The contractors who gut kitchens, stairwells and plant rooms keep telling us the same thing: hand breakers wear out their crews, and excavators don't fit indoors. I want us to build them a remote controlled demolition robot, a tracked machine with a hydraulic breaker on an arm, steered by someone standing well clear. Plan for 60 a year. Build cost has to stay under about €60,000 each or the hire firms won't bite.

It has to drive through a door opening 800 mm wide and 2 m high, and weigh 2.2 t with its breaker, because it works on upper floors. It runs on 22 kW from a 400 V, 63 A five-pole site socket. Once set up it should reach at least 4 m out from its centre, to any side, and 4.5 m up. It must carry tools of up to 270 kg, press the chisel down with 7 kN at 2 m out, and hit with at least 350 J a blow. It should get itself up a 20 degree ramp. Riggers will lift it on one hook and lash it to a truck, so give it proper points for that (ISO 15818).

Expect concrete dust, falling rubble, 35 °C and whole shifts of breaking. A fitter on site must get at the oil filter, the filler and the electrics without taking the bodywork apart. There has to be a stop button on the machine as well as on the console, and releasing a stop must never start anything.

**Design reasoning**

**Narrow for the door, wide on its feet**

The 800 mm door sets the plan. Two 230 mm rubber tracks centred 560 mm apart make 790 mm, which leaves 330 mm between them for a 260 mm wide chassis. A machine that narrow can't work sideways off its tracks. With the chisel 4 m out, a 270 kg tool has its mass about 3.3 m out. It tips the machine over the track's edge with 270 × 2.9 = 780 kg·m, and the other 1,930 kg resist with 1,930 × 0.395 = 760, before the arm's own weight counts.

So it stands on four legs while it works. Sliding beams would need a second cylinder per foot to press it down. A leg that swings about a level pin spreads and presses with one. The ankles then stand 0.89 m either side of the centreline and 1.93 m apart lengthwise. At full stretch with the heaviest tool I estimate the centre of mass at 0.63 m out, inside the feet. An 80 mm bore at 250 bar pushes 126 kN on a 101 mm lever, so each foot presses 126 × 101 / 645 = 19.7 kN, about four fifths of the machine's weight. The legs fold upright at the ends of the tracks, splayed 3.5° so that the turret's rounded tail can pass inside them.

With the feet down the tracks can't aim the arm, so the upper body slews. At full reach the arm and tool have about 6,000 kg·m² of inertia, and reaching 28°/s in one second takes 3 kNm. A 990 Nm orbital motor through a 13-tooth pinion and a 65-tooth ring gives 4.95 kNm, so some is left for a sloping floor. A rotary union and slip ring carry oil and signals to the base.

**Three links and oil at 250 bar**

The arm has links of 850, 1,290 and 955 mm. A telescoping second link would add a cylinder and slides. Fixed links already put the chisel 4.6 m out, so the cost target rules it out. Arm 1 leans back in a slot between the hood halves, which keeps the elbow's hoses at about 1.53 m for the door.

The breaker needs oil anyway, and cylinders stand its hammering better than ball screws would. Holding 270 kg at full reach, against what each joint gives at its shortest lever:

- Shoulder: about 15 kNm needed. Cylinder 1 lifts by pulling, 5,391 mm² × 25 MPa = 135 kN, on 182 mm: 24.5 kNm.
- Elbow: 11 kNm needed, 19 given.
- Knuckle: 5 kNm needed, 11.8 given.
- Tool tilt: 1.5 kNm needed, 5 given.

The sides are S355 plate, 15 mm on arm 1 and 12 mm on arm 2, closed into boxes wherever the cylinders leave room. Pins are 42CrMo4, 50 mm at the main pivots and 45 mm at the tool. The two cylinder pins in arm 1 bend under thrusts of up to 196 kN, so they stay solid and the grease goes in through the cylinder's eye. The arm has no joint encoders: the operator steers by eye, and load-holding valves lock the cylinders.

A 45 cm³ pump at 1,470 rpm gives about 65 l/min. At 250 bar that would be 27 kW, so the pump has a power limiter. The motor must lie in the 339 mm between cylinder 1's lug and the steel skirt under the hood, so I take a high-output frame 160 motor, 323 mm across. It draws 41 A.

**A breaker that needs no accumulator**

For 420 J a 9.2 kg piston must strike at 9.6 m/s. Oil driving it down at that speed on its 1,282 mm² upper shoulder would have to flow at 740 l/min, eleven times what the pump gives. An accumulator could supply that, but I let nitrogen do the driving. Oil lifts the piston with 1,184 mm² × 13 MPa = 15.4 kN and squeezes the gas. A valve then joins the galleries above and below the piston's land, and the oil only changes sides. Lifting takes about 13 kW at 60 l/min. The power cell is three blocks of square 42CrMo4 bar held by four waisted studs, and it sits on acetal pads in a welded case.

I estimate up to 11 kW of heat in the oil. The cooler sheds 12 kW at 40 K, and its fan blows out through the tail, so that heat stays out of the hood.

**What sixty a year asks of the shapes**

Castings would need patterns for dozens of large pieces. Laser-cut plate, brake-bent covers and welding need none, so nearly all the structure is made that way. Cover plates stand 6 mm back from the side plates' edges to leave room for fillet welds. Weldments hold their widths only to about 2 mm, so each pivot tube is 5 mm shorter than its fork and picked shims leave 0.5 mm at each end. The weldments' close-fitting bores for pins and bushes are finished after welding. The hood halves are vacuum-formed ASA, each over a single tool.

Hoses to the legs arch over the chassis to live swivels on the cylinders, so they bend no tighter than about R85 as the legs fold. Along arm 2, cylinder 4's lines are steel pipe and the breaker's are hose. The trailing cable enters by a tube at the tail, and a collar takes its pull. The turret has no end stop, so a multi-turn encoder in the slip ring tells the arm's valve board how far it has slewed. The board stops it half a turn either way from straight ahead, before that cable winds round it.

The base is built first: tracks, valve block, legs and union, hosed up through a belly door. Then come the slewing ring and turret, the arm from the root outward, the breaker, the power unit, tank and cabinet, and last the hood. Each hood half comes off with six quarter-turn studs, and the cabinet door has two.

**Against the brief**

- Door: met in height, to be tested in width. It is 795 mm wide over the side trims and about 1.53 m high with arm 1 leaned back. That is only 2.5 mm a side, so each machine's width has to be checked once its formed hoods are on.
- Mass: missed. I estimate 2,420 kg with the breaker, 10% over. The counterweight would be 158 kg as a solid plate, so it is cut out to a frame of 51 kg, which still carries the rear of the hood. Another 220 kg must come off: the turret's 40 mm deck, some 320 kg, and the arm and chassis plates must get thinner, and their strength has to be worked out again, this time with the welds' fatigue under whole shifts of breaking. At full stretch the centre of mass then lies about 2,420 × 0.63 / 2,200 = 0.69 m out, still inside the feet.
- Supply and power: met, 22 kW and 41 A on a 63 A socket.
- Reach: met, 4.6 m out and 5.0 m up.
- 270 kg tool: met at every arm joint, by the figures above.
- 7 kN feed at 2 m: met by estimate. To the side, even at the target weight, the near feet lift only at 21.6 kN × (0.89 + 0.19) / (2 + 0.89) = 8.1 kN, with the centre of mass 0.19 m out along the arm.
- Blow of 350 J: to be tested. I expect 420 J at about 830 blows a minute.
- 20° ramp: met by estimate with the arm uphill, not yet shown with it downhill. Tracks of 40 links would reach only 0.37 m ahead of the turret's centre, and with the arm downhill the machine would tip at 9°. So they have 45 links and reach 0.55 m ahead. At the target weight I put the centre of mass 0.26 m ahead and 0.72 m up, and (0.55 − 0.26) / 0.72 = 0.40 is the slope of 22°. Two degrees are too few on an estimate, so the centre of mass has to be worked out again with the thinner plates, then checked by tilting the machine.
- Turning on the spot: missed by this sum, because longer tracks scrub harder. Evenly loaded, each must push 0.7 × 23.7 kN × 1.15 / (4 × 0.56) = 8.5 kN. The motors give 12 kN, but the ground holds only about 8.3 kN, so the tracks slip as it turns, and a lighter machine would do the same. The rollers must stand lower than sprocket and idler, so that less track bears on a flat floor, and turning then has to be tested.
- Lifting and lashing: missed for lifting, to be tested for lashing. There are four lashing eyes and one lifting eye, each for 25 kN. The machine weighs 24 kN, so the excess mass uses up the margin. The lifting eye, its weld and the plate under it must be sized for that weight with the full safety factor for lifting, and the eye must stand over the new centre of mass.
- Heat at 35 °C: to be tested. The cooler has only about a tenth in hand, and its air comes past the motor, which warms it. The oil's temperature has to be worked out with that first.
- Dust and rubble: to be tested. The arm's pivots and the legs' hips have dust lips, rod guards cover cylinders 3 and 4, and a steel shield covers the rear of the arm's slot.
- Service access: missed. The right hood half lifts off by its quarter-turn studs, with no screws to undo to reach filter, filler or cabinet, but that still takes bodywork off. It must be hinged, so that it opens in place. The base's valve board hangs from a hatch with four screws, which comes clear once the turret is slewed sideways.
- Stops: met. Either stop drops the motor's contactor and the valves' 24 V, and running again takes a reset and a separate start command.
- Cost: not costed. Plate weldments, fixed links, no encoders on the arm and formed hoods serve it, but parts and labour have to be priced at 60 a year against the €60,000 before release.

One hazard is still open: half-folded legs stand in the way of the supply plug, so the turret may slew only with the legs down or fully folded. That plug is live at 400 V, so leg switches, read together with the slew encoder, must stop turret or leg before they crush it. This protection is missing: where the switches sit, and how their cables reach the base's valve board, has to be worked out.

The model below doesn't have the leg switches, the new lifting eye, the hinged hood half, the lower rollers or the thinner plates yet, and I won't release it without them.

design.py (build123d, millimetres) builds the pieces and their assembly, and ends with product, the parts list, where each made piece names the folder of its shop programs. Part 1 of 6:

FILE: design.py
"""Remote-controlled tracked demolition robot, 2.2 t, 22 kW, with a hydraulic breaker."""

import functools
import math
from collections import namedtuple

from build123d import *


# ---- Materials
S355, S235, SHEET, C45, ALLOY = "structural steel S355", "mild steel S235", "steel DC01", "steel C45", "alloy steel 42CrMo4"
BRONZE, TRIM_ALLOY, ACETAL = "phosphor bronze", "aluminium 5052-H32", "acetal (POM)"

# ---- Fits and threads
RUN = 0.06  # off a pin or axle that runs in a bored hole
TIGHT, PIN_TIGHT = 0.09, 0.05  # on a bush, and on a pin's seat, that is pressed in; a bronze bush's bore closes in by as much
SLIP = 0.4  # in a cut hole that takes a welded tube
LAND = 6  # a box's cover plates stand back by this from its sides, for the fillet welds
SHIM, SHIM_PLAY = 2, 0.5  # a weldment holds its widths to 2 mm: a pack of shims, 0 to 4 thick, is picked for each side of what fits into it, and leaves this play
LEAD = 1  # lead-in chamfers
EDGE_BREAK = 0.3  # on the cut edges of the outer plates, which hands meet
PITCH = {3: 0.5, 4: 0.7, 5: 0.8, 6: 1, 8: 1.25, 10: 1.5, 12: 1.75, 16: 2, 20: 2.5}
FINE = 1.5  # pitch of plugs, fittings and glands
CLEAR = {3: 3.4, 4: 4.5, 5: 5.5, 6: 6.6, 8: 9, 10: 11, 12: 13.5, 16: 17.5, 20: 22}
NIPPLE, NIPPLE_DEEP, GREASE_D = 10, 10, 9  # M10 x 1 for a grease nipple or line, and its drill
PLUG_HOLE = 32  # shut by a rubber plug
Eye = namedtuple("Eye", "at r")  # an outline wraps round this circle

# ---- Chassis; side views are (x, z)
CHASSIS_END, CHASSIS_HALF, CHASSIS_T = 995, 130, 10
CHASSIS_TOP, CHASSIS_TOP_T, BELLY_T = 450, 12, 8
KEEL = [(-535, 330), (-490, 180), (300, 180), (440, 330)]
KEEL_RADII = (150, 30, 30, 300)  # the sides sweep widely into the shallow ends, which carry the legs
CROSS_TUBE, CROSS_WALL, CROSS_AT = 80, 6, [(-430, 245), (150, 245)]
BELLY_DOOR_X, BELLY_DOOR, BELLY_DOOR_T = -150, (480, 160), 6  # the ports of the base's valve block and of the union face this opening
BELLY_SCREWS = [(BELLY_DOOR_X + x, y) for x in (-240, -80, 80, 240) for y in (-98, 98)]
BASE_VALVES_X = -244
HATCH_X, HATCH, HATCH_R, HATCH_T, NODE_X = 590, (250, 170), 25, 5, 604
HATCH_FRAME, HATCH_FRAME_R, HATCH_FRAME_T, HATCH_THREAD = (380, 244), 40, 20, 13  # carries the front legs' twist round the opening
HATCH_Z = CHASSIS_TOP + HATCH_FRAME_T
HATCH_SCREWS = [(HATCH_X + x, y) for x in (-137, 137) for y in (-98, 98)]
LEG_HOSE_D, DRIVE_HOSE_D, DRIVE_HOSE_Y = 44, 56, 42
SEAT_D, SEAT_T, SEAT_PILOT, SEAT_PILOT_H, SEAT_DRAINS = 500, 25, 420, 5, [(0, -150), (0, 150)]  # faced after welding
GUSSET, GUSSET_T, GUSSET_X = (105, 80), 12, 70
EYE_R, EYE_D, EYE_OUT, EYE_T, LIFTING_EYE_X = 36, 36, 50, 20, 230  # four to lash the chassis and one on arm 2, which must still move forward over the new centre of mass, each for 25 kN (ISO 15818)

# ---- Tracks: rubber, 230 x 72 x 45; they reach far enough forward for a 20 degree ramp with the arm downhill
TRACK_Y, TRACK_W, TRACK_PITCH, TRACK_LINKS, SPROCKET_TEETH = 280, 230, 72, 45, 13
WHEEL_R, BAND_T, TREAD_H, HORN_H = 140, 18, 20, 20
SPROCKET_AT = (-605, 200)
WHEELBASE = (TRACK_LINKS - SPROCKET_TEETH) * TRACK_PITCH / 2
IDLER_AT = (SPROCKET_AT[0] + WHEELBASE, SPROCKET_AT[1])
FRAME_GAP, FRAME_T, FRAME_TOP, FRAME_REAR, FRAME_FRONT, FRAME_COVER_T = 160, 15, 300, -440, 612, 6  # in a skid turn the idler bears sideways on a plate's free front end
FRAME_INNER_T, HOOP_R, HOOP_T, HOOP_W, HOOP_WRAP = 15, 104, 10, 50, (70, 312)  # the travel motor's housing
ROLLER_D, ROLLER_WAIST, ROLLER_WAIST_W, ROLLER_L = 100, 56, 76, 152
ROLLERS_AT = [(x, SPROCKET_AT[1] - WHEEL_R + ROLLER_D / 2) for x in (-380, -75, 230)]
GREASE_HOLE = (6, 200)
AXLE_L, AXLE_THREAD, AXLE_COLLAR, AXLE_COLLAR_W, END_PLAY = FRAME_GAP - 2 * SHIM, 30, 42, 6, 0.2
WHEEL_SEAL_SEAT = 8  # rollers and idlers run in oil between two lip seals
SPROCKET_T, IDLER_T, HUB_D, HUB_PCD, HUB_BOLTS, DRIVE_PCD, DRIVE_BOLTS = 25, 25, 150, 176, 8, 180, 8
BULKHEAD_X, BULKHEAD_T, YOKE_X, YOKE_T, YOKE_H, RECOIL = -25, 20, 370, 20, 70, 25
YOKE_ROOM, YOKE_PLAY = 2, 0.5  # off the welded plates and upper rails; off the lower rails, which are set to it and screwed
RAIL_X, RAIL_H, RAIL_LOW, RAIL_SCREWS = (345, 590), 30, 112, [(x, 128) for x in (370, 450, 530)]
YOKE_SCREW_Z, YOKE_THREAD, TENSIONER_BASE, TENSIONER_CAN = 20, 20, 60, 350

# ---- Legs; side views are (outward, z) in the plane of a leg
LEG_X, LEG_SPLAY = 910, 3.5  # the turret's tail passes inside the folded legs
LEG_HOSE_Y, LEG_HOSE_X, LEG_HOSE_SHIFT = 88, 915, 14  # each leg's hoses come up on the far side, and pass those of its fellow
LEG_HOSE_HOLES = {(way, side): (way * LEG_HOSE_X - side * LEG_HOSE_SHIFT, -side * LEG_HOSE_Y) for way in (-1, 1) for side in (-1, 1)}
SWIVEL_AT, SWIVEL_D, SWIVEL_L, SWIVEL_LUG, SWIVEL_SPINDLE = (155, 603), 36, 46, (2, 30), 20  # on a leg's barrel; its axis is parallel to the pin's
SWIVEL_PORTS, SWIVEL_REACH, SWIVEL_WAY, SWIVEL_FOLDED = {-1: -14, 1: -34}, 30, 186, -144  # where its hoses leave, and how far they turn it back as the leg folds
HIP, LEG_RAM_BASE, ANKLE = (250, 400), (185, 560), (895, 113)
LEG_PIN, LEG_BUSH_D, LEG_BUSH_L, HIP_TUBE_D, LEG_BOSS_D, LEG_BOSS_L = 35, 44, 35, 65, 60, 20
CHEEK_IN, CHEEK_T, LEG_IN, LEG_T, LEG_COVER_T, GUARD_IN, GUARD_T = 47, 12, 70, 8, 6, 80, 4
CHEEK_OUT = CHEEK_IN + CHEEK_T
CHORD, PIN_FLOAT, GUARD_HOLE = 55, 2, 24  # the cheeks' depth above and below the chassis; a circlip's room off its welded fork; for the grease gun
LEG_SEAM, LEG_NOSE = (560, 466), (958, 160)
GUARD_TOP = [(175, 630), (375, 630), (572, 475)]
GUARD_SCREWS, GUARD_NOTCH = (222, 250), (30, 100)  # the hoses of the folded leg pass through the notch
FOOT_FROM, FOOT_TO, FOOT_W, PAD_T, SOLE_T, FOOT_LUG_IN, FOOT_LUG_T = 800, 1050, 190, 40, 12, 81, 10
TOE_AT, TOE_T, TOE_W, TOE_H, TOE_SCREW_Z = 975, 20, 150, 150, 135
PAD_SCREWS = [(s, w) for s in (FOOT_FROM + 40, FOOT_TO - 28) for w in (-42, 42)]
HEEL_FROM, HEEL_W, HEEL_T = 804, 20, 15  # the foot tips 22 degrees at most, so it folds within the tracks' width and lands flat
LEG_RANGE = (-6, 112)

# ---- Slewing ring, slew drive and rotary union
RING_Z, RING_H, RING_D, RACE_D, RING_BOLTS, INNER_PCD, OUTER_PCD = CHASSIS_TOP + SEAT_T, 78, 640, 506, 18, 450, 600
RING_BODY_D, RING_FLANGE_T, RING_SINK, RING_THREAD, RACE_STEP, BOLT_SINK = 560, 25, 3, 23, 10, 21  # the outer ring lies in a recess that is milled in the deck after welding
INNER_BOLTS_AT, OUTER_BOLTS_AT, RING_NIPPLES = 0, 10, (100, 280)  # degrees
MODULE, RING_TEETH, PINION_TEETH, SHIFT, BACKLASH, ROOT_R, PINION_W, PINION_Z = 6, 65, 13, 0.4, 0.3, 1.8, 50, 493
SLEW_MOTOR_AT = (0, -MODULE * (RING_TEETH - PINION_TEETH) / 2)
SLEW_PILOT, SLEW_SEAT_D, SLEW_SCREWS = 100, 120, 112
SPLINES, SLEW_SHAFT, SPLINE_D, SPLINE_W = 8, 42, 46, 8  # ISO 14
UNION_SINK, UNION_SPOT, UNION_D, UNION_PCD, SPINDLE_D, SPINDLE_FLATS, SPINDLE_LUG, SPINDLE_LUG_X = 1, 170, 110, 140, 90, 58, 28, 22
UNION_Z = RING_Z + SEAT_PILOT_H - UNION_SINK
FORK_SCREWS, FORK_T = [(64, 0), (92, 0)], 8
TEETH_GREASE, GREASE_BLOCK_AT, GREASE_PITCH, GREASE_BLOCK_H = (-110, -158), (640, -100), 22, 25  # the nipples of the hidden grease points stand at the mouth of the arm's slot
GREASE_BLOCK_SCREWS = [(GREASE_BLOCK_AT[0], GREASE_BLOCK_AT[1] + k * 2 * GREASE_PITCH) for k in (-1, 1)]

# ---- Turret and what stands on it; plans are (x, y)
DECK_Z, DECK_T, DECK_THREAD = RING_Z + RING_H - RING_SINK, 40, 25
DECK_TOP = DECK_Z + DECK_T
TOWER_IN, TOWER_T, LUG_T = 120, 20, 15
WEB = [(500, DECK_TOP), (480, 650, 30), (300, 690, 200), (50, 722, 200), (-45, 722, 60), (-140, 805, 80)]  # the lugs run on between the towers as the turret's backbone
WEB_HOLE_D, WEB_HOLE_Z = 64, 650  # for a spanner on the motor's inner bolts, and for slings
WEIGHT_REAR, WEIGHT_T, WEIGHT_HALF, WEIGHT_TOP, WEIGHT_BOLTS = -720, 80, 340, 960, (-250, 0, 250)
WEIGHT_NOTCH_HALF, WEIGHT_NOTCH_Z, WEIGHT_WINDOW = 160, 650, (130, 275)  # the cooler stands in the notch; that and a window in each column save 107 kg
MOTOR_X, MOTOR_Y, MOTOR_H, MOTOR_PAD_H, MOTOR_FOOT_T = -10, 216, 160, 20, 20  # IEC 160L, B34
MOTOR_D, MOTOR_L, MOTOR_FOOT_W, MOTOR_KEY, MOTOR_KEY_RISE = 323, 571, 310, 12, 3  # over the fan's cowl, without the shaft, over the feet; key 12 x 8
MOTOR_FLANGE, MOTOR_SPIGOT, MOTOR_PCD, MOTOR_SHAFT, MOTOR_FEET, MOTOR_SETBACK = 250, 180, 215, 42, 254, 108  # face flange FT215
MOTOR_Z = DECK_TOP + MOTOR_PAD_H + MOTOR_H
MOTOR_BOLTS = [(MOTOR_X - MOTOR_SETBACK - k * MOTOR_FEET, MOTOR_Y + s * MOTOR_FEET / 2) for k in (0, 1) for s in (-1, 1)]
BELL_L, PUMP_PILOT, PUMP_BOLTS, PUMP_SHAFT, PUMP_KEY = 175, 101.6, 146, 25.4, 6.35  # SAE B-B
TANK_AT, TANK, TANK_T, TANK_END_T = (-430, -276), (360, 196, 550), 3, 8  # 37 litres
TANK_BOLTS = [(-140, 124), (140, 124), (204, -75)]
TANK_PORTS, TANK_DRAIN = {"filter": (-95, 0), "breather": (20, -45), "switch": (85, -45)}, (-100, -40)
LEAK_PORTS = {"union": (10, 60), "pump": (60, 60), "slew": (110, 60)}
GAUGE_Z, GAUGE_CENTRES, GAUGE_PAD, GAUGE_PAD_T, GAUGE_DEEP, GAUGE_WINDOW = 1058, 127, (40, 166), 10, 21, 40  # read through the right hood's tail
SUCTION_AT, SUCTION_D, SUCTION_WALL, SUCTION_R, SUCTION_IN, SUCTION_OUT, SUCTION_ON = (100, 110), 35, 2.5, 70, 30, 100, 125
CABINET_AT, CABINET, CABINET_T, BUFFER_H = (-5, -234), (390, 130, 563), 3, 25
CABINET_FEET, CABINET_STAY = [(x, y) for x in (-150, 150) for y in (-35, -110)], (-219, -35)
DOOR_FRAME, DOOR_FRAME_T, DOOR_SILL, DOOR_LAP, DOOR_GAP, GASKET_W, GASKET_T = 26, 8, 109, 14, 2, 9, 3  # the sill lifts the door above the hood's hem, so that it swings out over the skirt
DOOR_LEVELS, HINGE_D, HINGE_L, HINGE_PIN, HINGE_PIN_L, HINGE_OFF, HINGE_RISE = (190, 470), 10, 30, 6, 22, 7, 6.5  # of its hinges and locks
DOOR_LOCKS = [((CABINET[0] + DOOR_FRAME) / 2, z) for z in DOOR_LEVELS]
MOUNTING_T, MOUNTING_STUDS, STUD_L, EAR_T = 6, [(-155, 235), (155, DOOR_SILL + 12), *((x, CABINET[2] - 34) for x in (-155, 155))], 16, 5
EARTH_BOLT, EARTH_STUD, EARTH_SCREW = (-70, 533), (-140, 140), (-222, -274)  # in the cabinet's end (y, z), on its door (x, z), on the deck
GLANDS = {"supply": (-140, -90, 32), "motor": (-85, -55, 32), "thermistor": (-85, -100, 16), "beacon": (-48, -100, 16), "stop": (-35, -45, 16), "fan": (-10, -95, 16), "tank": (25, -45, 16), "base": (55, -95, 20),
          "left lamp": (80, -40, 16), "right lamp": (110, -70, 16), "valves": (150, -95, 20)}
ROOF_ENTRIES = GLANDS | {"aerial": (165, -30, 16)}
DEVICES = {  # middle (x, z) on the mounting plate; width, height, depth
    "Isolator": ((-130, 465), (70, 110, 100)), "Contactor": ((-45, 465), (75, 110, 100)), "Soft starter": ((90, 430), (140, 180, 105)), "Power supply": ((-112, 308), (110, 110, 90)),
    "Control breaker": ((-33, 308), (45, 90, 75)), "Safety relay": ((28, 253), (45, 100, 100)), "Phase monitor": ((65, 242), (24, 90, 90)), "Radio receiver": ((122, 205), (86, 140, 55)),
}
CONTROLS = {  # the small terminals on a device's face, apart from its main ones
    "Contactor": ("A1", "A2", "mirror"), "Soft starter": ("24 V", "13", "14", "run", "PTC"), "Safety relay": ("stop", "radio", "reset", "mirror"), "Phase monitor": ("11", "14"),
    "Radio receiver": ("stop", "reset", "ready", "start", "horn"),
}
BOARD, BOARD_T, BOARD_AT, STANDOFF_H = (170, 110), 1.6, (-82, 170), 10
BOARD_HOLES = [(x, y) for x in (-79, 0, 79) for y in (-49, 49)]
BOARD_PLUGS = {"power": (-55, 45), "bus": (-18, 45), "sensor": (18, 45), "coils": (11, -45)}
TERMINAL_TOP = BOARD_T + 10
NODE_BOX, NODE_SCREWS, NODE_ENTRY, NODE_GLANDS = (205, 155, 85), (187, 137), -42, (-22, 22)
VALVES_AT, VALVES, VALVE_SCREWS = (385, -272), (284, 100, 110), (256, 96)
MAIN_PORT, MAIN_PITCH, SENSE_D = 21, 40, 13.2  # G 1/2 ports, far enough apart for spot faces and a spanner (ISO 1179); G 1/4 for load sensing and leak oil
# Breaking puts up to 11 kW into the oil. The fan takes fresh air from the arm's slot, past motor and cabinet, and blows it out through core and grille.
# The cooler's frame holds its core off the grille, so that all of the core passes air; the slots open 69% of that face.
COOLER_Z, COOLER, COOLER_SCREWS, COOLER_PORT = 1050, (310, 480, 110), (270, 440), (-125, 218)
CORE, CORE_PITCH, PLENUM, FAN_D = (290, 400, 63), 12, 25, 280
GRILLE, GRILLE_SLOT, GRILLE_PITCH = (3, 27), (92, 11), (99, 15)

# ---- Hood
HOOD_HALF, HOOD_T, HOOD_INNER, HOOD_EDGE_R, HOOD_LOW = 394, 5, 170, 22, 685
HOOD_ENDS = ((-735, -2.7, 4, 60), (622, 3.5, 14, 130))  # rear, front: x at the lower edge, lean, splay, corner radius
ROOF = ((-1100, 1232), (-230, 1328), (900, 880))  # a straight rise, then one arc
ROOF_WAY = (120, -235, 32)  # the roof climbs and runs forward toward the arm's slot
HOOD_HEM, HEM_R = [(-800, 758), (-590, 758), (-470, HOOD_LOW), (760, 712)], 40
HOOD_LOCKS = [(-640, 778), (-330, 716), (440, 735)]
STUD_D, STUD_HEAD, STUD_HEAD_T, CATCH_HOLE, CATCH_D, CATCH_L = 8, 18, 3, 14, 18, 8  # quarter-turn fasteners hold the hood's halves and the cabinet's door
CLEATS_X, CLEAT, HOOD_CLEAT_L, CLEAT_T, CLEAT_GAP = (-620, -240, 120), (30, 52), 36, 8, 0.5
LENS_SINK, LENS_RAMP, LEDGE_UP, LEDGE_H = 12, 22, 357, 26  # the lens lies in a recess: a ramp at this angle leads into it from the side, and a ledge slopes away below it
LENS_BACK, LENS_IN, LENS_SLANT, LENS_H, LENS_T, LENS_GLUE = 112, 146, 48, 90, 3, 0.1  # from the recess's corner
LAMP_AT = (560, 309, 1078)
WINDOW_X, WINDOW_Y, WINDOW_Z, WINDOW_R = 600, 294, (1056, 1110), 12
PANEL = [(-680, 965, 20), (-430, 748, 30), (384, 780, 8), (394, 842, 8), (-100, 845, 30), (-290, 1085, 30), (-655, 1066, 30), (-682, 1028, 20)]
TRIM = [(-686, 961, 25), (-435, 740, 35), (386, 776, 8), (394, 834, 8), (-110, 822, 40), (-470, 812, 20), (-660, 975, 15), (-660, 1020, 15), (-638, 1050, 20), (-325, 1066, 25), (-178, 930, 8), (-116, 955, 8), (-235, 1078, 40), (-305, 1100, 40), (-658, 1076, 35), (-686, 1032, 25)]
PANEL_T, TRIM_T = 2, 1.5
SKIRT_T, SKIRT_TOP, SKIRT_REAR, SKIRT_FRONT, SKIRT_END = 4, 800, -729, 614, 174
SKIRT_HALF = HOOD_HALF - HOOD_T
SKIRT_SCREWS = (-600, -250, 100, 440)
SKIRT_NOTCH = (-230, 230, 708)  # from, to and down to: behind the right hood's hem, for the cabinet's door
WALL_IN, WALL_T, TAIL_T, TAIL_X, TAIL_LOW = 165, 4, 4, -748, 806
TAIL = [(TAIL_X, TAIL_LOW), (TAIL_X, 1325), (-700, 1394), (-540, 1394), (-375, 1346)]
WALL_FEET = [(580, DECK_TOP), (WEIGHT_REAR + WEIGHT_T / 2, WEIGHT_TOP)]
WALL_FOOT, WALL_FOOT_T, WALL_FOOT_Y, WALL_FOOT_SCREWS = (60, 46), 8, 196, (-16, 16)
GUIDE_D, GUIDE_WALL, GUIDE_R, GUIDE_FROM, GUIDE_X, GUIDE_END = 32, 3, 80, -570, -1180, 1240  # the plug passes outside the folded feet
GUIDE_Z = TAIL[2][1] + GUIDE_D / 2
STOP_Y, ROOF_HOLE_X, ROOF_HOLE_D = -95, -455, 70
BEACON_Y, SWITCH_AT, SWITCH_BOX, SWITCH_SCREWS, PANEL_HOLE = -40, (-620, 98), (100, 90, 85), (72, 72), 22.3
PLUG_COLLAR_Z, PLUG_BODY, STAY_T, ANCHOR_Y = GUIDE_END - 112, 80, 10, 104  # the trailing cable's grip hooks into the collar's eye
SHIELD, SHIELD_SCREWS = [(-372, 1341), (-245, 1300), (60, 1025)], ((0, 60), (1, 360))  # sheds rubble out of the arm's slot; its screws: flat, and how far along it
WALL_HOLE, WALL_LINE_D, WALL_LINE_HOLE = 96, 20, (480, 615)  # the pins of shoulder and cylinder 2 come out through the wall

# ---- Arm; each link is drawn from its own root pivot, x toward the next
SHOULDER, RAM1_BASE = (480, 735), (-330, 900)
ARM1_L, ARM1_ANGLE, ARM2_L, ARM2_ANGLE, ARM3_L, ARM3_ANGLE, TOOL_ANGLE = 850, 128.5, 1290, -7, 955, 4, -13
ARM3_HALF, ARM3_ROOT, ARM3_FLARE = 55, 115, [(232, -138), (375, -55)]
RAM1_EYE, RAM2_BASE = (260, 25), (10, -122)  # on arm 1
RAM2_EYE, RAM3_BASE = (222, -36), (490, -144)  # on arm 2
RAM3_EYE, RAM4_BASE, ROCKER_AT = (138, -155), (-5, 161), (825, 0)  # on arm 3
RAM4_EYE, ROCKER_TIP = (195, 154), (302, 144)  # on the rocker
LINK_L = 225
LINK_EYE, MOUNT_DEPTH, MOUNT_T, BREAKER_X = (215, -20), 160, 20, 80  # on the tool mount
ARM1_IN, ARM1_T, ARM2_IN, ARM2_T, ARM3_IN, ARM_T, ARM3_CHEEK_T = 72, 15, 55, 12, 64, 8, 12
ARM1_FRONT, ARM1_BACK, ARM1_KNEE, ARM1_RISE, ARM1_BOX = -50, 90, 490, 28, (420, 705)  # the front plate climbs to the back plate, round arm 2's heel
BOX_SLOPE, ARM2_KNEE = 55, (365, -90 + LAND)  # a sloping flange shuts the boxes of arms 1 and 2 behind the cylinders' eyes, against the slew's twist
VENT_D, VENT_BACK = 10.5, 30  # vents and drains arm 1's box, near the end of that flange
LINK_IN, LINK_T, ROCKER_IN = 35, 15, 77
MAIN_PIN, MAIN_BOSS, MAIN_BUSH, MAIN_TUBE = 50, 90, 60, 90
PIN, BOSS, BUSH, TUBE = 45, 80, 55, 76
BOSS_L, RAM_EYE_W, BUSH_L, SEAL_T, HEAD_T, HEAD_RIM = 30, 60, 45, 4, 8, 8
RAM_GAP = RAM_EYE_W / 2 + 1
KEEPER_T, KEEPER_DEPTH, KEEPER_SCREWS, KEEPER_EDGE, PIN_TAIL = 5, 6, 20, 9, 13
GREASE_DEPTH = 100
ARM1_CLAMP, ARM2_CLAMPS, ARM3_CLAMP, BURST_VALVE_AT = (520, 55), [(400, -6), (780, 8), (1060, 14)], (450, 14), (618, 0)
TILT_PORTS_X, TILT_HOSE_R = 330, 65  # cylinder 4's ports rise and fall by 46 as it swings; its hoses follow with no bend under four diameters
CLAMP_H, CLAMP_WAYS = 37, ((18, 16), (-22, 26), (-48, 16))  # each way: off the screw, diameter
ARM1_RANGE, ARM2_RANGE, ARM3_RANGE, TOOL_RANGE = (-87, 3), (-3, 107), (-112, 8), (-12, 138)
ROD_GUARD_AT, ROD_GUARD_T, ROD_GUARD_IN, ROD_GUARD_LIP, ROD_GUARD_L, ROD_GUARD_BACK, ROD_GUARD_SCREWS = 56, 3, 50, 80, 450, 46, (-18, 18)

# ---- Cylinders: bore, rod, tube, stroke, closed length, barrel length, pins at base and rod, widths of base eye and rod eye, ports (x, turn about the axis), ways of the eyes' nipples
# Their cushioned ends are the joints' stops. The arm's cylinders are greased through their eyes, so that their pins, which bend under the full thrust, have no holes.
Ram = namedtuple("Ram", "bore rod tube stroke closed barrel pins base_w eye_w ports nipples")
RAM1 = Ram(100, 56, 115, 370, 619, 556, (PIN, MAIN_PIN), RAM_EYE_W, RAM_EYE_W, ((85, 0), (135, 0)), (180, 120))
RAM2 = Ram(90, 50, 105, 370, 649, 585, (MAIN_PIN, PIN), RAM_EYE_W, RAM_EYE_W, ((165, 100), (210, 100)), (-90, -120))
RAM3 = Ram(80, 45, 92, 360, 622, 530, (PIN, PIN), RAM_EYE_W, RAM_EYE_W, ((95, 30), (95, -30)), (90, 45))
RAM4 = Ram(70, 40, 82, 385, 660, 580, (PIN, PIN), RAM_EYE_W, RAM_EYE_W, ((TILT_PORTS_X, 135), (TILT_PORTS_X, -135)), (120, 60))
LEG_RAM = Ram(80, 45, 92, 297, 552, 480, (LEG_PIN, LEG_PIN), 2 * CHEEK_IN - 2, 2 * CHEEK_OUT, (), ())
RAM_NECK, RAM_BASE_T, RAM_PISTON, RAM_EYE_R = 55, 16, 36, 0.9  # the last in pin diameters

# ---- Breaker, drawn from the top of its flange, y up along the chisel
FLANGE, FLANGE_T, FLANGE_BOLTS = (400, 280), 20, [(x, w) for x in (-170, 0, 170) for w in (-118, 118)]
CELL, CASE_IN, CASE_T, CASE_REAR, CASE_FRONT, CASE_END, NOSE_T = 130, 71, 10, -118, 86, -710, 25
COLLAR, COLLARS_Y, CASE_WINDOW = (210, 196), (-600, -660), ((-18, -62), (130, 56))
CASE_HOLE, SIDE_HOLES, BACK_HOLES = 14, [(-45, -185), (0, -170)], (-260, -585)
COVER_Y, COVER_D, COVER_T, COVER_HOLE, COVER_PCD = -195, 92, 3, 50, 76
WEAR_D, WEAR_STEM, WEAR_Y, WEAR_UPPER = 44, 24, (-468, -670), (27, -210)  # plastic pads guide the power cell in its case; their stems show in its holes
WEAR_SHIM = 1.5  # under each pad, 0 to 3, picked when case and cell are painted
BACK_HEAD_Y, BACK_HEAD_L, CYLINDER_L, FRONT_HEAD_L, TIE_AT, TIE_HOLE = -40, 125, 270, 260, 47, 17
CYLINDER_Y = BACK_HEAD_Y - BACK_HEAD_L
FRONT_HEAD_Y = CYLINDER_Y - CYLINDER_L
NOSE_Y = FRONT_HEAD_Y - FRONT_HEAD_L
# The breaker is fired by its gas. Oil on the lower shoulder (1184 mm2) lifts the piston and squeezes the nitrogen from 18 to 38 bar. With 10 bar in the return that takes
# 112 bar at 20 C and 129 bar at 70 C; the valve block limits this line to 160 bar. Some 65 mm up, the land uncovers the signal port, and the valve joins the upper gallery
# to the lower. The shoulders differ by 98 mm2, which the pump fills even at full speed, so no accumulator is needed: the oil only changes sides, 680 l/min through 28 mm ways.
# After their losses the gas drives the 9.2 kg piston at 9.6 m/s, 420 J. Near the chisel the land's groove lets the signal off to the return.
# A blow takes 63 cm3, and 60 l/min give 830 a minute. In a blank blow the land enters a hardened dashpot whose gap narrows from 0.28 to 0.03 mm: the oil in it rises to
# 500 or 600 bar, and the piston comes to the floor at under 1 m/s, clear of the hanging chisel.
PISTON_LAND, PISTON_UPPER, PISTON_LOWER, PISTON_L, STROKE, PISTON_GAP, GAS_D, GAS_DEPTH = 74, 62, 63, 352, 72, 2, 92, 85
LAND_GROOVE, LOWER_GUIDE, GALLERY_D, GALLERY_W, RETURN_Z, SIGNAL_Z = (48, 82), 58, 92, 30, 141, 126
DASHPOT_L, DASHPOT_MOUTH, RELIEF_D, RELIEF_W = 15, 74.5, 75, 1.5  # it tapers down to the land's bore; a relief at its floor lets the wheel run out
PISTON_ROOT = 0.8  # eases the notch at each shoulder
RETAINER_D, RETAINER_L, SPIGOT_L, CORD, CORD_GROOVE, CORD_SINK, CORDS_Z = 100, 60, 12, 3, 4, 2.5, (4, 22, 52)  # it centres the back head on the cylinder; its O-rings
RETAINER_Z = CYLINDER_L + SPIGOT_L - RETAINER_L
CUP_LAND, CUP_GROOVE, CUP_H, UPPER_CUP_D, OIL_CUP_D, UPPER_CUPS_Z = 15, 11, 10, 77, 78, (22, 41)  # the u-cups round the piston
WIPER_Z, WIPER_GROOVE, WIPER_H, WIPER_D = 4, 6.5, 6, 71  # keeps grit from the oil seal
AIR_VALVE, AIR_VALVE_L, AIR_VALVE_AT = 12, 12, (-450, 26)  # the rising piston draws filtered air through it, and the blow drives that out along the chisel
LEAK_W, LEAK_DEEP, LEAK_WAY, LOWER_LEAK_Z, UPPER_LEAK_Z, LEAK_SLANT = 6, 3, 4, 30, 12, 33  # a groove ahead of each oil cup bleeds to the return
CHISEL_D, CHISEL_Y, CHISEL_L, CHISEL_POINT, CHISEL_CHAMFER = 68, -510, 610, 130, 3
PISTON_Y = CHISEL_Y + PISTON_GAP
INNER_BUSH, INNER_BUSH_Y, INNER_BUSH_L, THRUST_D, FRONT_BUSH, FRONT_BUSH_L = 88, -484, 60, 64, 92, 75
BUSH_PIN, BUSH_PIN_L, BUSH_PIN_BITE, PASTE_W, PASTE_DEEP, PASTE_WAY, NIPPLE_HOLE = 12, 120, 3.5, 6, 1.5, 4, 22
BUSHES = {INNER_BUSH: (-512, -530), FRONT_BUSH: (-638, -675)}  # by its seat, the levels of each bush's grease nipple and cross pin
TOOL_PIN, TOOL_PIN_AT, CHISEL_PLAY = 25, (-38, -566), 20
FLAT_OFF, FLAT_R = 25, 13.5  # the chisel's flat runs out in a radius just over the pin's, which beds in it along a line
PIN_COVER_AT = (TOOL_PIN_AT[0] + 5, TOOL_PIN_AT[1])
BUFFER_D, BUFFER_SINK, DOWEL, DOWEL_L, DOWEL_DEPTH, DOWELS = 96, 3, 10, 24, 14, [(0, -52), (0, 52)]
DOWEL_SLIP = 10.1  # the dowels are pressed into the front head; the cylinder slips over them, with room for the scatter of their distance
PORT_Y, PORT_D, OIL_WAY, GALLERY_WAY, TRANSFER_D, TRANSFER_L = -62, MAIN_PORT, 12, 28, 16, 14
TRANSFER_SEAT = 16.1  # the valve's two sealed tubes slip in with room for the scatter of their distance
OIL_WAYS = [(RETAINER_Z + UPPER_LEAK_Z + LEAK_W / 2, LEAK_WAY), (RETAINER_Z - GALLERY_W / 2, GALLERY_WAY), (RETURN_Z, 6), (SIGNAL_Z, 6), (LOWER_GUIDE + DASHPOT_L + GALLERY_W / 2, GALLERY_WAY)]  # up the cylinder
PORT_DEPTH, PORT_WAY, TIE_L, TIE_WAIST, TIE_THREAD, GAS_VALVE_Y = 46, 26, 450, 12, 31, -138
BREAKER_VALVE_SCREWS, VALVE_STEP, VALVE_T, VALVE_TAIL_T = [(y, w) for y in (-185, -250, -332) for w in (-28, 28)], -280, 38, 28  # all in the cylinder


# ---------------------------------------------------------------- geometry


def polar(length, angle, start=(0, 0)):
    return (start[0] + length * math.cos(math.radians(angle)), start[1] + length * math.sin(math.radians(angle)))


def heading(a, b):
    return math.degrees(math.atan2(b[1] - a[1], b[0] - a[0]))


def carried(point, origin, angle):
    """A point of a link, seen from the frame in which the link stands at origin and angle."""
    return polar(math.hypot(*point), heading((0, 0), point) + angle, origin)


def circle_of(count, diameter, start=0):
    return [polar(diameter / 2, start + 360 * k / count) for k in range(count)]


def corners(size):
    return [(i * size[0] / 2, j * size[1] / 2) for i in (-1, 1) for j in (-1, 1)]


def around(middle, points):
    return [(middle[0] + x, middle[1] + y) for x, y in points]


def outline(*points):
    """A face, counter-clockwise through corners (x, y), rounded corners (x, y, radius) and Eyes."""
    nodes = [(Vector(*p.at), p.r, 0) if isinstance(p, Eye) else (Vector(*p[:2]), 0, p[2] if len(p) > 2 else 0) for p in points]
    lines = []
    for (a, ra, _), (b, rb, _) in zip(nodes, nodes[1:] + nodes[:1]):
        right = (b - a).normalized().rotate(Axis.Z, -90 + math.degrees(math.asin((ra - rb) / (b - a).length)))
        lines.append([a + right * ra, b + right * rb])
    ways, edges = [(b - a).normalized() for a, b in lines], []
    for k, (centre, eye, radius) in enumerate(nodes):
        turn = math.atan2(ways[k - 1].cross(ways[k]).Z, ways[k - 1].dot(ways[k]))
        if radius:
            back = radius * math.tan(abs(turn) / 2)
            lines[k - 1][1], lines[k][0] = centre - ways[k - 1] * back, centre + ways[k] * back
        if radius or eye:
            edges.append(Edge.make_tangent_arc(lines[k - 1][1], ways[k - 1], lines[k][0]))
    return Face(Wire(edges + [Edge.make_line(a, b) for a, b in lines]))


def oblong(length, width, radius=0, at=(0, 0)):
    return outline(*((at[0] + i * length / 2, at[1] + j * width / 2, radius) for i, j in ((-1, -1), (1, -1), (1, 1), (-1, 1))))


def disc(diameter, at=(0, 0)):
    return Face(Wire.make_circle(diameter / 2, Plane((*at, 0))))


def discs(diameter, points):
    return [disc(diameter, p) for p in points]


def beside(path, distance):
    """The path moved to its left."""
    ways = [heading(a, b) for a, b in zip(path, path[1:])]
    turns = [(b - a + 180) % 360 - 180 for a, b in zip(ways[:1] + ways, ways + ways[-1:])]
    return [polar(distance / math.cos(math.radians(t / 2)), w + 90 + t / 2, p) for p, w, t in zip(path, ways[:1] + ways, turns)], turns


def bent(path, thickness, radius=0):
    """The section of a bent strip: path is one face, the metal lies to its left; radius inside each bend, or a list of them."""
    other, turns = beside(path, thickness)
    radii = [0, *(radius if isinstance(radius, list) else [radius] * (len(path) - 2)), 0]
    right = [(*p, r and r + thickness * (t > 0)) for p, r, t in zip(path, radii, turns)]
    left = [(*p, r and r + thickness * (t < 0)) for p, r, t in zip(other, radii, turns)]
    return outline(*right, *left[::-1])


def spline_outline(width, reach):
    """The ribs of a straight-sided spline, as a star about the axis."""
    return [carried(p, (0, 0), 360 * k / SPLINES) for k in range(SPLINES) for p in ((reach, -width / 2), (reach, width / 2), (width / 2 / math.tan(math.pi / SPLINES), width / 2))]


def gear_outline(teeth, thicker, arcs=1):
    """Involute teeth of MODULE with SHIFT, one of them on +x; thicker: added to each tooth on the pitch circle. arcs: to a flank. Tooth spaces of an inner gear reach further out."""
    pitch, angle = MODULE * teeth / 2, math.radians(20)
    base, low, high = pitch * math.cos(angle), pitch + MODULE * (SHIFT - (1.25 if thicker < 0 else 0.9)), pitch + MODULE * (SHIFT + (1 if thicker < 0 else 1.25))
    involute = lambda r: math.tan(a := math.acos(min(base / r, 1))) - a
    half = lambda r: math.degrees((MODULE * (math.pi / 2 + 2 * SHIFT * math.tan(angle)) + thicker) / (2 * pitch) + involute(pitch) - involute(r))
    radii, edges = [max(low, base) + (high - max(low, base)) * k / (2 * arcs) for k in range(2 * arcs + 1)], []
    root = math.degrees(math.asin(radii[0] * math.sin(math.radians(half(radii[0]))) / low))  # below the base circle the flanks are parallel
    for k in range(teeth):
        at, step = 360 * k / teeth, 360 / teeth
        for side in (-1, 1):
            edges += [Edge.make_three_point_arc(*(polar(r, at + side * half(r)) for r in radii[2 * n : 2 * n + 3])) for n in range(arcs)]
            if low < base:
                edges.append(Edge.make_line(polar(low, at + side * root), polar(base, at + side * half(base))))
        edges.append(Edge.make_three_point_arc(*(polar(high, at + side * half(high)) for side in (-1, 0, 1))))
        edges.append(Edge.make_three_point_arc(polar(low, at + root), polar(low, at + step / 2), polar(low, at + step - root)))
    return Face(Wire(edges))


# ---------------------------------------------------------------- the arm's linkage
Pose = namedtuple("Pose", "arm_1 arm_2 arm_3 rocker link tool")  # each (origin, angle)


def pose(arm_1=0, arm_2=0, arm_3=0, tool=0):
    """Where the links stand with the joints so far from the drawn pose."""
    first = (SHOULDER, ARM1_ANGLE + arm_1)
    second = (carried((ARM1_L, 0), *first), ARM2_ANGLE + arm_1 + arm_2)
    third = (carried((ARM2_L, 0), *second), ARM3_ANGLE + arm_1 + arm_2 + arm_3)
    mount = (carried((ARM3_L, 0), *third), TOOL_ANGLE + arm_1 + arm_2 + arm_3 + tool)
    pivot, eye, reach = carried(ROCKER_AT, *third), carried(LINK_EYE, *mount), math.hypot(*ROCKER_TIP)
    span = math.dist(pivot, eye)
    way = heading(pivot, eye) + math.degrees(math.acos((reach**2 + span**2 - LINK_L**2) / (2 * reach * span)))
    tip = polar(reach, way, pivot)
    return Pose(first, second, third, (pivot, way - heading((0, 0), ROCKER_TIP)), (tip, heading(tip, eye)), mount)


def ram_ends(p):
    return [(RAM1_BASE, carried(RAM1_EYE, *p.arm_1)), (carried(RAM2_BASE, *p.arm_1), carried(RAM2_EYE, *p.arm_2)),
            (carried(RAM3_BASE, *p.arm_2), carried(RAM3_EYE, *p.arm_3)), (carried(RAM4_BASE, *p.arm_3), carried(RAM4_EYE, *p.rocker))]


# ---------------------------------------------------------------- features
UP = (Align.CENTER, Align.CENTER, Align.MIN)
X, Y, Z = Vector(1, 0, 0), Vector(0, 1, 0), Vector(0, 0, 1)


def plate(shape, thickness, *holes):
    """A cut plate on z = 0. Holes of a thread's size are tapped."""
    with BuildPart() as part:
        with BuildSketch():
            add(shape)
            if holes:
                add(holes, mode=Mode.SUBTRACT)
        extrude(amount=thickness)
    return part.part


def strip(path, thickness, width, radius=0):
    """A flat or bent strip, centred on z = 0."""
    with BuildPart() as part:
        with BuildSketch():
            add(bent(path, thickness, radius))
        extrude(amount=width / 2, both=True)
    return part.part


def turned(profile):
    """A piece of revolution about z, from its (radius, z) profile."""
    with BuildPart() as part:
        with BuildSketch(Plane.XZ):
            add(Face(Wire.make_polygon(profile)))
        revolve(axis=Axis.Z)
    return part.part


def ring_profile(outside, inside, length, lead=LEAD):
    a, b = inside / 2, outside / 2
    return [(a + lead, 0), (b - lead, 0), (b, lead), (b, length - lead), (b - lead, length), (a + lead, length), (a, length - lead), (a, lead)]


def rod(diameter, start, way, length, mode=Mode.ADD):
    add(Solid.make_cylinder(diameter / 2, length, Plane(start, z_dir=way)), mode=mode)


def bore(diameter, start, way, length):
    rod(diameter, start, way, length, Mode.SUBTRACT)


def drill(diameter, start, way, depth):
    """A blind hole with the drill's point."""
    bore(diameter, start, way, depth)
    add(Solid.make_cone(diameter / 2, 0, diameter / 2 / math.tan(math.radians(59)), Plane(Vector(start) + Vector(way) * depth, z_dir=way)), mode=Mode.SUBTRACT)


def tap(size, start, way, depth):
    """A blind thread, drilled three pitches deeper."""
    drill(round(size - PITCH[size] + 0.001, 1), start, way, depth + 3 * PITCH[size])
    bore(size, start, way, depth)


def nipple_hole(start, way, depth):
    drill(GREASE_D, start, way, depth)
    bore(NIPPLE, start, way, NIPPLE_DEEP)


def groove(radius, floor, start, width):
    return [(radius, start), (floor, start), (floor, start + width), (radius, start + width)]


def block(low, high, mode=Mode.ADD):
    add(Solid.make_box(*(b - a for a, b in zip(low, high)), Plane(low)), mode=mode)


def threads(size, starts, way, depth, pitch=None, male=False):
    """The threads of a bought unit."""
    return [{"male": male, "d": size, "pitch": pitch or PITCH[size], "from": list(Vector(s)), "to": list(Vector(s) + Vector(way) * depth)} for s in starts]


def cut(holes):
    """Draws the female ones of those threads."""
    for h in holes:
        way = Vector(h["to"]) - Vector(h["from"])
        bore(h["d"], h["from"], way, way.length)


# ---------------------------------------------------------------- chassis
def make_chassis_side():
    top, low = CHASSIS_TOP - CHASSIS_TOP_T, KEEL[0][1]
    shape = outline((-CHASSIS_END, low, 15), *((*p, r) for p, r in zip(KEEL, KEEL_RADII)), (CHASSIS_END, low, 15), (CHASSIS_END, top), (-CHASSIS_END, top))
    return plate(shape, CHASSIS_T, *(oblong(CROSS_TUBE + SLIP, CROSS_TUBE + SLIP, 2 * CROSS_WALL, p) for p in CROSS_AT))


BASE_VALVE_SCREWS = around((BASE_VALVES_X, 0), corners(VALVE_SCREWS))


def make_chassis_top():
    holes = [disc(UNION_D + 30), oblong(*HATCH, HATCH_R, (HATCH_X, 0)), *discs(LEG_HOSE_D, LEG_HOSE_HOLES.values()), *discs(10, BASE_VALVE_SCREWS)]
    return plate(oblong(2 * CHASSIS_END, 2 * CHASSIS_HALF), CHASSIS_TOP_T, *holes)


BELLY = beside([(-CHASSIS_END, CHASSIS_TOP - CHASSIS_TOP_T), (-CHASSIS_END, KEEL[0][1]), *KEEL, (CHASSIS_END, KEEL[0][1]), (CHASSIS_END, CHASSIS_TOP - CHASSIS_TOP_T)], LAND)[0]
BELLY_Z = KEEL[1][1] + LAND
DRIVE_HOSE_HOLE = Vector(SPROCKET_AT[0], KEEL[0][1] + LAND)


def make_belly_plate():
    with BuildPart() as part:
        add(strip(BELLY, BELLY_T, 2 * (CHASSIS_HALF - CHASSIS_T), 2.5 * BELLY_T))
        extrude(Plane.XZ.offset(-BELLY_Z) * oblong(*BELLY_DOOR, 15, (BELLY_DOOR_X, 0)), BELLY_T, dir=Y, mode=Mode.SUBTRACT)
        for x, w in BELLY_SCREWS:
            bore(8, (x, BELLY_Z, w), Y, BELLY_T)
        for w in (-DRIVE_HOSE_Y, DRIVE_HOSE_Y):  # hoses to the travel drives
            bore(DRIVE_HOSE_D, DRIVE_HOSE_HOLE + Z * w, Y, BELLY_T)
    return part.part


def make_cross_tube():
    with BuildPart() as part:
        with BuildSketch():
            RectangleRounded(CROSS_TUBE, CROSS_TUBE, 2 * CROSS_WALL)
            RectangleRounded(CROSS_TUBE - 2 * CROSS_WALL, CROSS_TUBE - 2 * CROSS_WALL, CROSS_WALL, mode=Mode.SUBTRACT)
        extrude(amount=TRACK_Y - FRAME_GAP / 2 - FRAME_INNER_T, both=True)
    return part.part


INNER_BOLTS, OUTER_BOLTS = circle_of(RING_BOLTS, INNER_PCD, INNER_BOLTS_AT), circle_of(RING_BOLTS, OUTER_PCD, OUTER_BOLTS_AT)
UNION_SCREWS, SEAT_DRAIN_D = circle_of(4, UNION_PCD, 45), 12.5


def seat_plate(opening):
    return plate(disc(SEAT_D), SEAT_T + SEAT_PILOT_H, disc(opening), *discs(16, INNER_BOLTS), *discs(10, UNION_SCREWS), *discs(SEAT_DRAIN_D, SEAT_DRAINS))


def make_ring_seat():
    """Its pilot centres the slewing ring on the union's bore."""
    blank = seat_plate(UNION_D + SLIP)
    with BuildPart() as part:
        add(blank)
        extrude(Pos(0, 0, SEAT_T) * (disc(SEAT_D) - disc(SEAT_PILOT - RUN)), SEAT_PILOT_H, dir=Z, mode=Mode.SUBTRACT)
        bore(UNION_SPOT, Z * (SEAT_T + SEAT_PILOT_H), -Z, UNION_SINK)
    return part.part


def make_seat_gusset():
    out, down = GUSSET
    return plate(outline((0, -down), (LAND, -down), (out, -LAND), (out, 0), (0, 0)), GUSSET_T)


def make_eye_plate():
    """Welded on along y = 0."""
    return plate(outline((-EYE_R, 0), (EYE_R, 0), Eye((0, EYE_OUT), EYE_R)), EYE_T, disc(EYE_D, (0, EYE_OUT)))


def make_belly_door():
    return plate(oblong(BELLY_DOOR[0] + 50, BELLY_DOOR[1] + 68, 15, (BELLY_DOOR_X, 0)), BELLY_DOOR_T, *discs(CLEAR[8], BELLY_SCREWS))


def make_hatch_frame():
    """Welded to the chassis top all round, outside and in its opening."""
    blank = plate(oblong(*HATCH_FRAME, HATCH_FRAME_R, (HATCH_X, 0)), HATCH_FRAME_T, oblong(*(size + 2 * LAND for size in HATCH), HATCH_R + LAND, (HATCH_X, 0)))
    with BuildPart() as part:
        add(blank)
        for p in HATCH_SCREWS:
            tap(8, (*p, HATCH_FRAME_T), -Z, HATCH_THREAD)
    return part.part


def make_hatch():
    box = around((NODE_X, 0), corners(NODE_SCREWS))
    return plate(oblong(HATCH[0] + 54, HATCH[1] + 56, 15, (HATCH_X, 0)), HATCH_T, *discs(CLEAR[8], HATCH_SCREWS), *discs(CLEAR[5], box))


def cheek(outer_face):
    """Half of a frame that goes right round the chassis at the leg's splay; the left and right halves are butt-welded above and below it."""
    splay, low = math.radians(LEG_SPLAY), KEEL[0][1]
    middle, root = ((y + outer_face * math.sin(splay)) / math.cos(splay) for y in (0, CHASSIS_HALF))
    lip = root - CHASSIS_T - 2
    window = [(middle, CHASSIS_TOP), (root, CHASSIS_TOP), (root, low), (lip, low), (lip, low + LAND), (middle, low + LAND)]
    shape = outline((middle, low - CHORD), (root + 20, low - CHORD, 60), Eye(HIP, 50), Eye(LEG_RAM_BASE, 38), (root + 8, CHASSIS_TOP + CHORD, 12), (middle, CHASSIS_TOP + CHORD), *window)
    return plate(shape, CHEEK_T, disc(HIP_TUBE_D + SLIP, HIP), disc(LEG_PIN, LEG_RAM_BASE))


def make_inner_cheek():
    return cheek(-CHEEK_IN)


def make_outer_cheek():
    return cheek(CHEEK_OUT)


# ---------------------------------------------------------------- track units
def frame_hem():
    """The scalloped lower edge: a lobe at each roller."""
    (a, z), (b, _), (c, _) = ROLLERS_AT
    low, high = z - 28, z + 32
    scallop = lambda p, q: [(p + 45, low, 25), (p + 85, high, 25), (q - 85, high, 25), (q - 45, low, 25)]
    return [(a - 45, low, 25), *scallop(a, b), *scallop(b, c), (c + 50, low, 25), (c + 80, low + 20, 25), (FRAME_FRONT, low + 20, 35), (FRAME_FRONT, FRAME_TOP, 35)]


def frame_holes():
    return [*discs(CLEAR[16], ROLLERS_AT), *discs(CLEAR[12], RAIL_SCREWS)]


def make_frame_outer():
    return plate(outline((FRAME_REAR, FRAME_TOP, 10), (FRAME_REAR, 140, 25), *frame_hem()), FRAME_T, disc(32, GREASE_HOLE), *frame_holes())


def make_frame_inner():
    bolts = around(SPROCKET_AT, circle_of(DRIVE_BOLTS, DRIVE_PCD, 22.5))
    vents = discs(10.5, CROSS_AT)
    return plate(outline(Eye(SPROCKET_AT, HOOP_R + HOOP_T + LAND), *frame_hem()), FRAME_INNER_T, disc(HUB_D + SLIP, SPROCKET_AT), *discs(CLEAR[10], bolts), *frame_holes(), *vents)

def make_motor_hoop():
    """Rolled round the travel motor; one end meets the back of the rear cross tube, the other its underside."""
    (top, low), (x, z), outside = HOOP_WRAP, CROSS_AT[0], HOOP_R + HOOP_T
    upper = (x - CROSS_TUBE / 2 - polar(outside, top, SPROCKET_AT)[0]) / math.sin(math.radians(top))
    lower = (z - CROSS_TUBE / 2 - polar(HOOP_R, low, SPROCKET_AT)[1]) / math.cos(math.radians(low))
    with BuildPart() as part:
        with BuildSketch():
            with BuildLine():
                arcs = [CenterArc(SPROCKET_AT, r, top, low - top) for r in (HOOP_R, outside)]
                for end, reach in ((0, -upper), (1, lower)):
                    Polyline(arcs[0] @ end, *(arc @ end + (arc % end) * reach for arc in arcs), arcs[1] @ end)
            make_face()
        extrude(amount=HOOP_W / 2, both=True)
    return part.part


def make_frame_cover():
    return strip([(YOKE_X, FRAME_TOP - LAND), (FRAME_REAR + 10, FRAME_TOP - LAND)], FRAME_COVER_T, FRAME_GAP)


def make_frame_bulkhead():
    top = FRAME_TOP - LAND - FRAME_COVER_T - IDLER_AT[1]
    return plate(outline((-FRAME_GAP / 2, -40), (FRAME_GAP / 2, -40), (FRAME_GAP / 2, top), (-FRAME_GAP / 2, top)), BULKHEAD_T, disc(CLEAR[16]))


def rail(low, high, *holes):
    """The idler's yoke slides between two of these on each frame plate."""
    return plate(oblong(RAIL_X[1] - RAIL_X[0], high - low, 5, (sum(RAIL_X) / 2, (low + high) / 2)), YOKE_T, *holes)


def make_upper_rail():
    low = IDLER_AT[1] + YOKE_H / 2 + YOKE_ROOM
    return rail(low, low + RAIL_H)


def make_lower_rail():
    return rail(RAIL_LOW, IDLER_AT[1] - YOKE_H / 2 - YOKE_PLAY, *discs(12, RAIL_SCREWS))


def make_sprocket():
    teeth = []
    for k in range(SPROCKET_TEETH):
        at = 90 + 360 * k / SPROCKET_TEETH
        teeth += [(*polar(WHEEL_R, at - 7.5), 5), (*polar(WHEEL_R + BAND_T, at - 3.6), 5), (*polar(WHEEL_R + BAND_T, at + 3.6), 5), (*polar(WHEEL_R, at + 7.5), 5)]
    return plate(outline(*teeth), SPROCKET_T, disc(HUB_D + SLIP), *discs(CLEAR[10], circle_of(HUB_BOLTS, HUB_PCD)))


def make_idler_wheel():
    return plate(disc(2 * WHEEL_R), IDLER_T, disc(HIP_TUBE_D + SLIP), *discs(56, circle_of(6, 160)))


YOKE_IN = FRAME_GAP / 2 - YOKE_ROOM - YOKE_T
HUB_L, YOKE_BACK, YOKE_SCREWS = 2 * YOKE_IN - 1, YOKE_X + YOKE_T - IDLER_AT[0], corners((2 * YOKE_IN + YOKE_T, 2 * YOKE_SCREW_Z))


def wheel_profile(length, rim):
    """Bored for two bushes, with a seal's seat at each end; rim: the upper half of the outside, from the end."""
    a, b, e = LEG_BUSH_D / 2, SHAFT_SEAL_OD / 2, length / 2
    half = [(a, e - WHEEL_SEAL_SEAT - LEAD), (a + LEAD, e - WHEEL_SEAL_SEAT), (b, e - WHEEL_SEAL_SEAT), (b, e - LEAD / 2), (b + LEAD / 2, e), *rim]
    return [(p, -z) for p, z in half] + half[::-1]


def roller_profile():
    r, w, e = ROLLER_D / 2, ROLLER_WAIST_W / 2, ROLLER_L / 2
    return wheel_profile(ROLLER_L, [(r - 3, e), (r, e - 3), (r, w), (ROLLER_WAIST / 2, w)])


def make_roller():
    return turned(roller_profile())


def idler_hub_profile():
    r, e = HIP_TUBE_D / 2, HUB_L / 2
    return wheel_profile(HUB_L, [(r - LEAD, e), (r, e - LEAD)])


def make_idler_hub():
    return turned(idler_hub_profile())


def collar_face(wheel_length):
    """The axle's two collars take the thrust on the bushes' inner ends."""
    return wheel_length / 2 - WHEEL_SEAL_SEAT - LEG_BUSH_L - END_PLAY


def axle_profile(wheel_length):
    r, e, collar = (LEG_PIN - RUN) / 2, AXLE_L / 2, collar_face(wheel_length)
    half = [(0, e), (r - 1.5, e), (r, e - 4), (r, collar), (AXLE_COLLAR / 2, collar), (AXLE_COLLAR / 2, collar - AXLE_COLLAR_W), (LEG_PIN / 2 - 1, collar - AXLE_COLLAR_W)]
    return [(p, -z) for p, z in half] + half[::-1]


AXLE_GALLERY, CROSS_HOLE = AXLE_L / 2 + 6, 5


def make_axle():
    """The roller is filled with oil through one bolt's hole."""
    with BuildPart() as part:
        add(turned(axle_profile(ROLLER_L)))
        for side in (-1, 1):
            tap(16, Z * side * AXLE_L / 2, Z * -side, AXLE_THREAD)
        drill(GREASE_D, Z * AXLE_L / 2, -Z, AXLE_GALLERY)
        bore(CROSS_HOLE, X * -LEG_PIN / 2, X, LEG_PIN)
    return part.part


def make_idler_axle():
    with BuildPart() as part:
        add(turned(axle_profile(HUB_L)))
        grease_way(AXLE_L / 2, LEG_PIN, AXLE_GALLERY)
    return part.part


def make_yoke_arm():
    """Slid onto the axle, then screwed to the bridge. A set screw in its nose keeps the axle from turning."""
    with BuildPart() as part:
        add(plate(outline((YOKE_BACK, -YOKE_H / 2), Eye((0, 0), YOKE_H / 2), (YOKE_BACK, YOKE_H / 2)), YOKE_T, disc(LEG_PIN + 0.3)))
        bore(8, (0, 0, YOKE_T / 2), X, YOKE_H)
        for k in (-1, 1):
            tap(10, (YOKE_BACK, k * YOKE_SCREW_Z, YOKE_T / 2), X, YOKE_THREAD)
    return part.part


def make_yoke_bridge():
    return plate(oblong(2 * (YOKE_IN + YOKE_T), YOKE_H), YOKE_T, disc(CLEAR[16]), *discs(CLEAR[10], YOKE_SCREWS))


def hip_tube_profile():
    return ring_profile(HIP_TUBE_D, LEG_BUSH_D, 2 * CHEEK_OUT)


def make_hip_tube():
    return turned(hip_tube_profile())


def leg_bush_profile():
    return ring_profile(LEG_BUSH_D + TIGHT, LEG_PIN + TIGHT, LEG_BUSH_L)


def make_leg_bush():
    return turned(leg_bush_profile())


# ---------------------------------------------------------------- legs
LEG_UNDERSIDE = [polar(49, heading(HIP, ANKLE) - 90, polar(85, heading(HIP, ANKLE), HIP)), polar(43, heading(HIP, ANKLE) - 90, polar(-60, heading(HIP, ANKLE), ANKLE))]


def make_leg_side():
    shape = outline(Eye(HIP, 55), Eye(ANKLE, 48), (LEG_NOSE[0], ANKLE[1] - 15, 20), (*LEG_NOSE, 20), (*LEG_SEAM, 10))
    return plate(shape, LEG_T, *discs(LEG_BOSS_D + SLIP, [HIP, ANKLE]))


def make_leg_back():
    return strip(beside([(LEG_NOSE[0], ANKLE[1] - 10), LEG_NOSE, LEG_SEAM], 1)[0], LEG_COVER_T, 2 * LEG_IN, 14)


def make_leg_belly():
    return strip(LEG_UNDERSIDE, LEG_COVER_T, 2 * LEG_IN)


def leg_boss_profile():
    return ring_profile(LEG_BOSS_D, LEG_PIN, LEG_BOSS_L)


def make_leg_boss():
    return turned(leg_boss_profile())


def make_guard_side():
    rear, knee, seam = GUARD_TOP
    return plate(outline(rear, (rear[0] - 20, 510, 20), (HIP[0], HIP[1] + 62, 30), (HIP[0] + 58, HIP[1] + 38, 30), (HIP[0] + 62, HIP[1] - 82, 10), (372, 292, 5), seam, (*knee, 34)), GUARD_T, disc(GUARD_HOLE, LEG_RAM_BASE))


def make_guard_top():
    with BuildPart() as part:
        add(strip(GUARD_TOP[::-1], GUARD_T, 2 * GUARD_IN, 30))
        with BuildSketch(Plane((*GUARD_TOP[0], 0), x_dir=X, z_dir=-Y)):
            RectangleRounded(2 * GUARD_NOTCH[0], GUARD_NOTCH[1], 8)
        extrude(amount=GUARD_T, mode=Mode.SUBTRACT)
        for s in GUARD_SCREWS:
            bore(CLEAR[10], (s, GUARD_TOP[0][1], 0), -Y, GUARD_T)
    return part.part


def make_sole():
    return plate(oblong(FOOT_TO - FOOT_FROM, FOOT_W, 20, ((FOOT_FROM + FOOT_TO) / 2, 0)), SOLE_T, *discs(CLEAR[10], PAD_SCREWS))


def make_foot_lug():
    low = PAD_T + SOLE_T
    return plate(outline((ANKLE[0] - 62, low), (ANKLE[0] + 62, low), Eye(ANKLE, 36)), FOOT_LUG_T, disc(LEG_PIN + 1, ANKLE))


def make_heel_stop():
    return plate(oblong(HEEL_W, 2 * FOOT_LUG_IN, 2, (HEEL_FROM + HEEL_W / 2, 0)), HEEL_T)


def make_toe_lug():
    return plate(outline((-TOE_W / 2, 0), (TOE_W / 2, 0), (TOE_W / 2, TOE_H, 65), (-TOE_W / 2, TOE_H, 65)), TOE_T, disc(20, (0, TOE_SCREW_Z - PAD_T - SOLE_T)))


def leg_pin_profile(half, seat):
    """A headed pin, tight for the length of its seat so that it doesn't turn, with a groove for a circlip DIN 471 35 x 1.5."""
    r, tight, clip = (LEG_PIN - RUN) / 2, (LEG_PIN + PIN_TIGHT) / 2, -half - PIN_FLOAT
    end = clip - 1.6 - 4
    return [(0, end), (r - LEAD, end), (r, end + LEAD), (r, clip - 1.6), (16.5, clip - 1.6), (16.5, clip), (r, clip), (r, half - seat), (tight, half - seat + LEAD), (tight, half), (r + 5.5, half), (r + 5.5, half + LEG_PIN_HEAD - 1), (r + 4.5, half + LEG_PIN_HEAD), (0, half + LEG_PIN_HEAD)]


HIP_HALF, ANKLE_HALF = CHEEK_OUT + 1 + LEG_BOSS_L, FOOT_LUG_IN + FOOT_LUG_T
HIP_PIN, LEG_RAM_PIN, ANKLE_PIN = (HIP_HALF, LEG_BOSS_L), (CHEEK_OUT, CHEEK_T + LEAD), (ANKLE_HALF, ANKLE_HALF - CHEEK_OUT - 1)  # half the length, seat
LEG_PIN_HEAD, LEG_GREASE, NIPPLE_WELL, NIPPLE_SINK = 5, 8, 18, 8  # the grease way ends so much deeper than half the length; the nipple is sunk, so the folding leg passes it
NIPPLE_SEAT = LEG_PIN_HEAD - NIPPLE_SINK


def grease_way(top, diameter, depth):
    """A nipple's thread, a gallery along the pin and a cross hole."""
    nipple_hole(Z * top, -Z, depth)
    bore(CROSS_HOLE, (-diameter / 2, 0, top - depth + 6), X, diameter)


def leg_pin(half, seat):
    with BuildPart() as part:
        add(turned(leg_pin_profile(half, seat)))
        bore(NIPPLE_WELL, Z * (half + NIPPLE_SEAT), Z, NIPPLE_SINK)
        grease_way(half + NIPPLE_SEAT, LEG_PIN, half + LEG_GREASE)
    return part.part


def make_hip_pin():
    return leg_pin(*HIP_PIN)


def make_leg_ram_pin():
    return leg_pin(*LEG_RAM_PIN)


def make_ankle_pin():
    return leg_pin(*ANKLE_PIN)
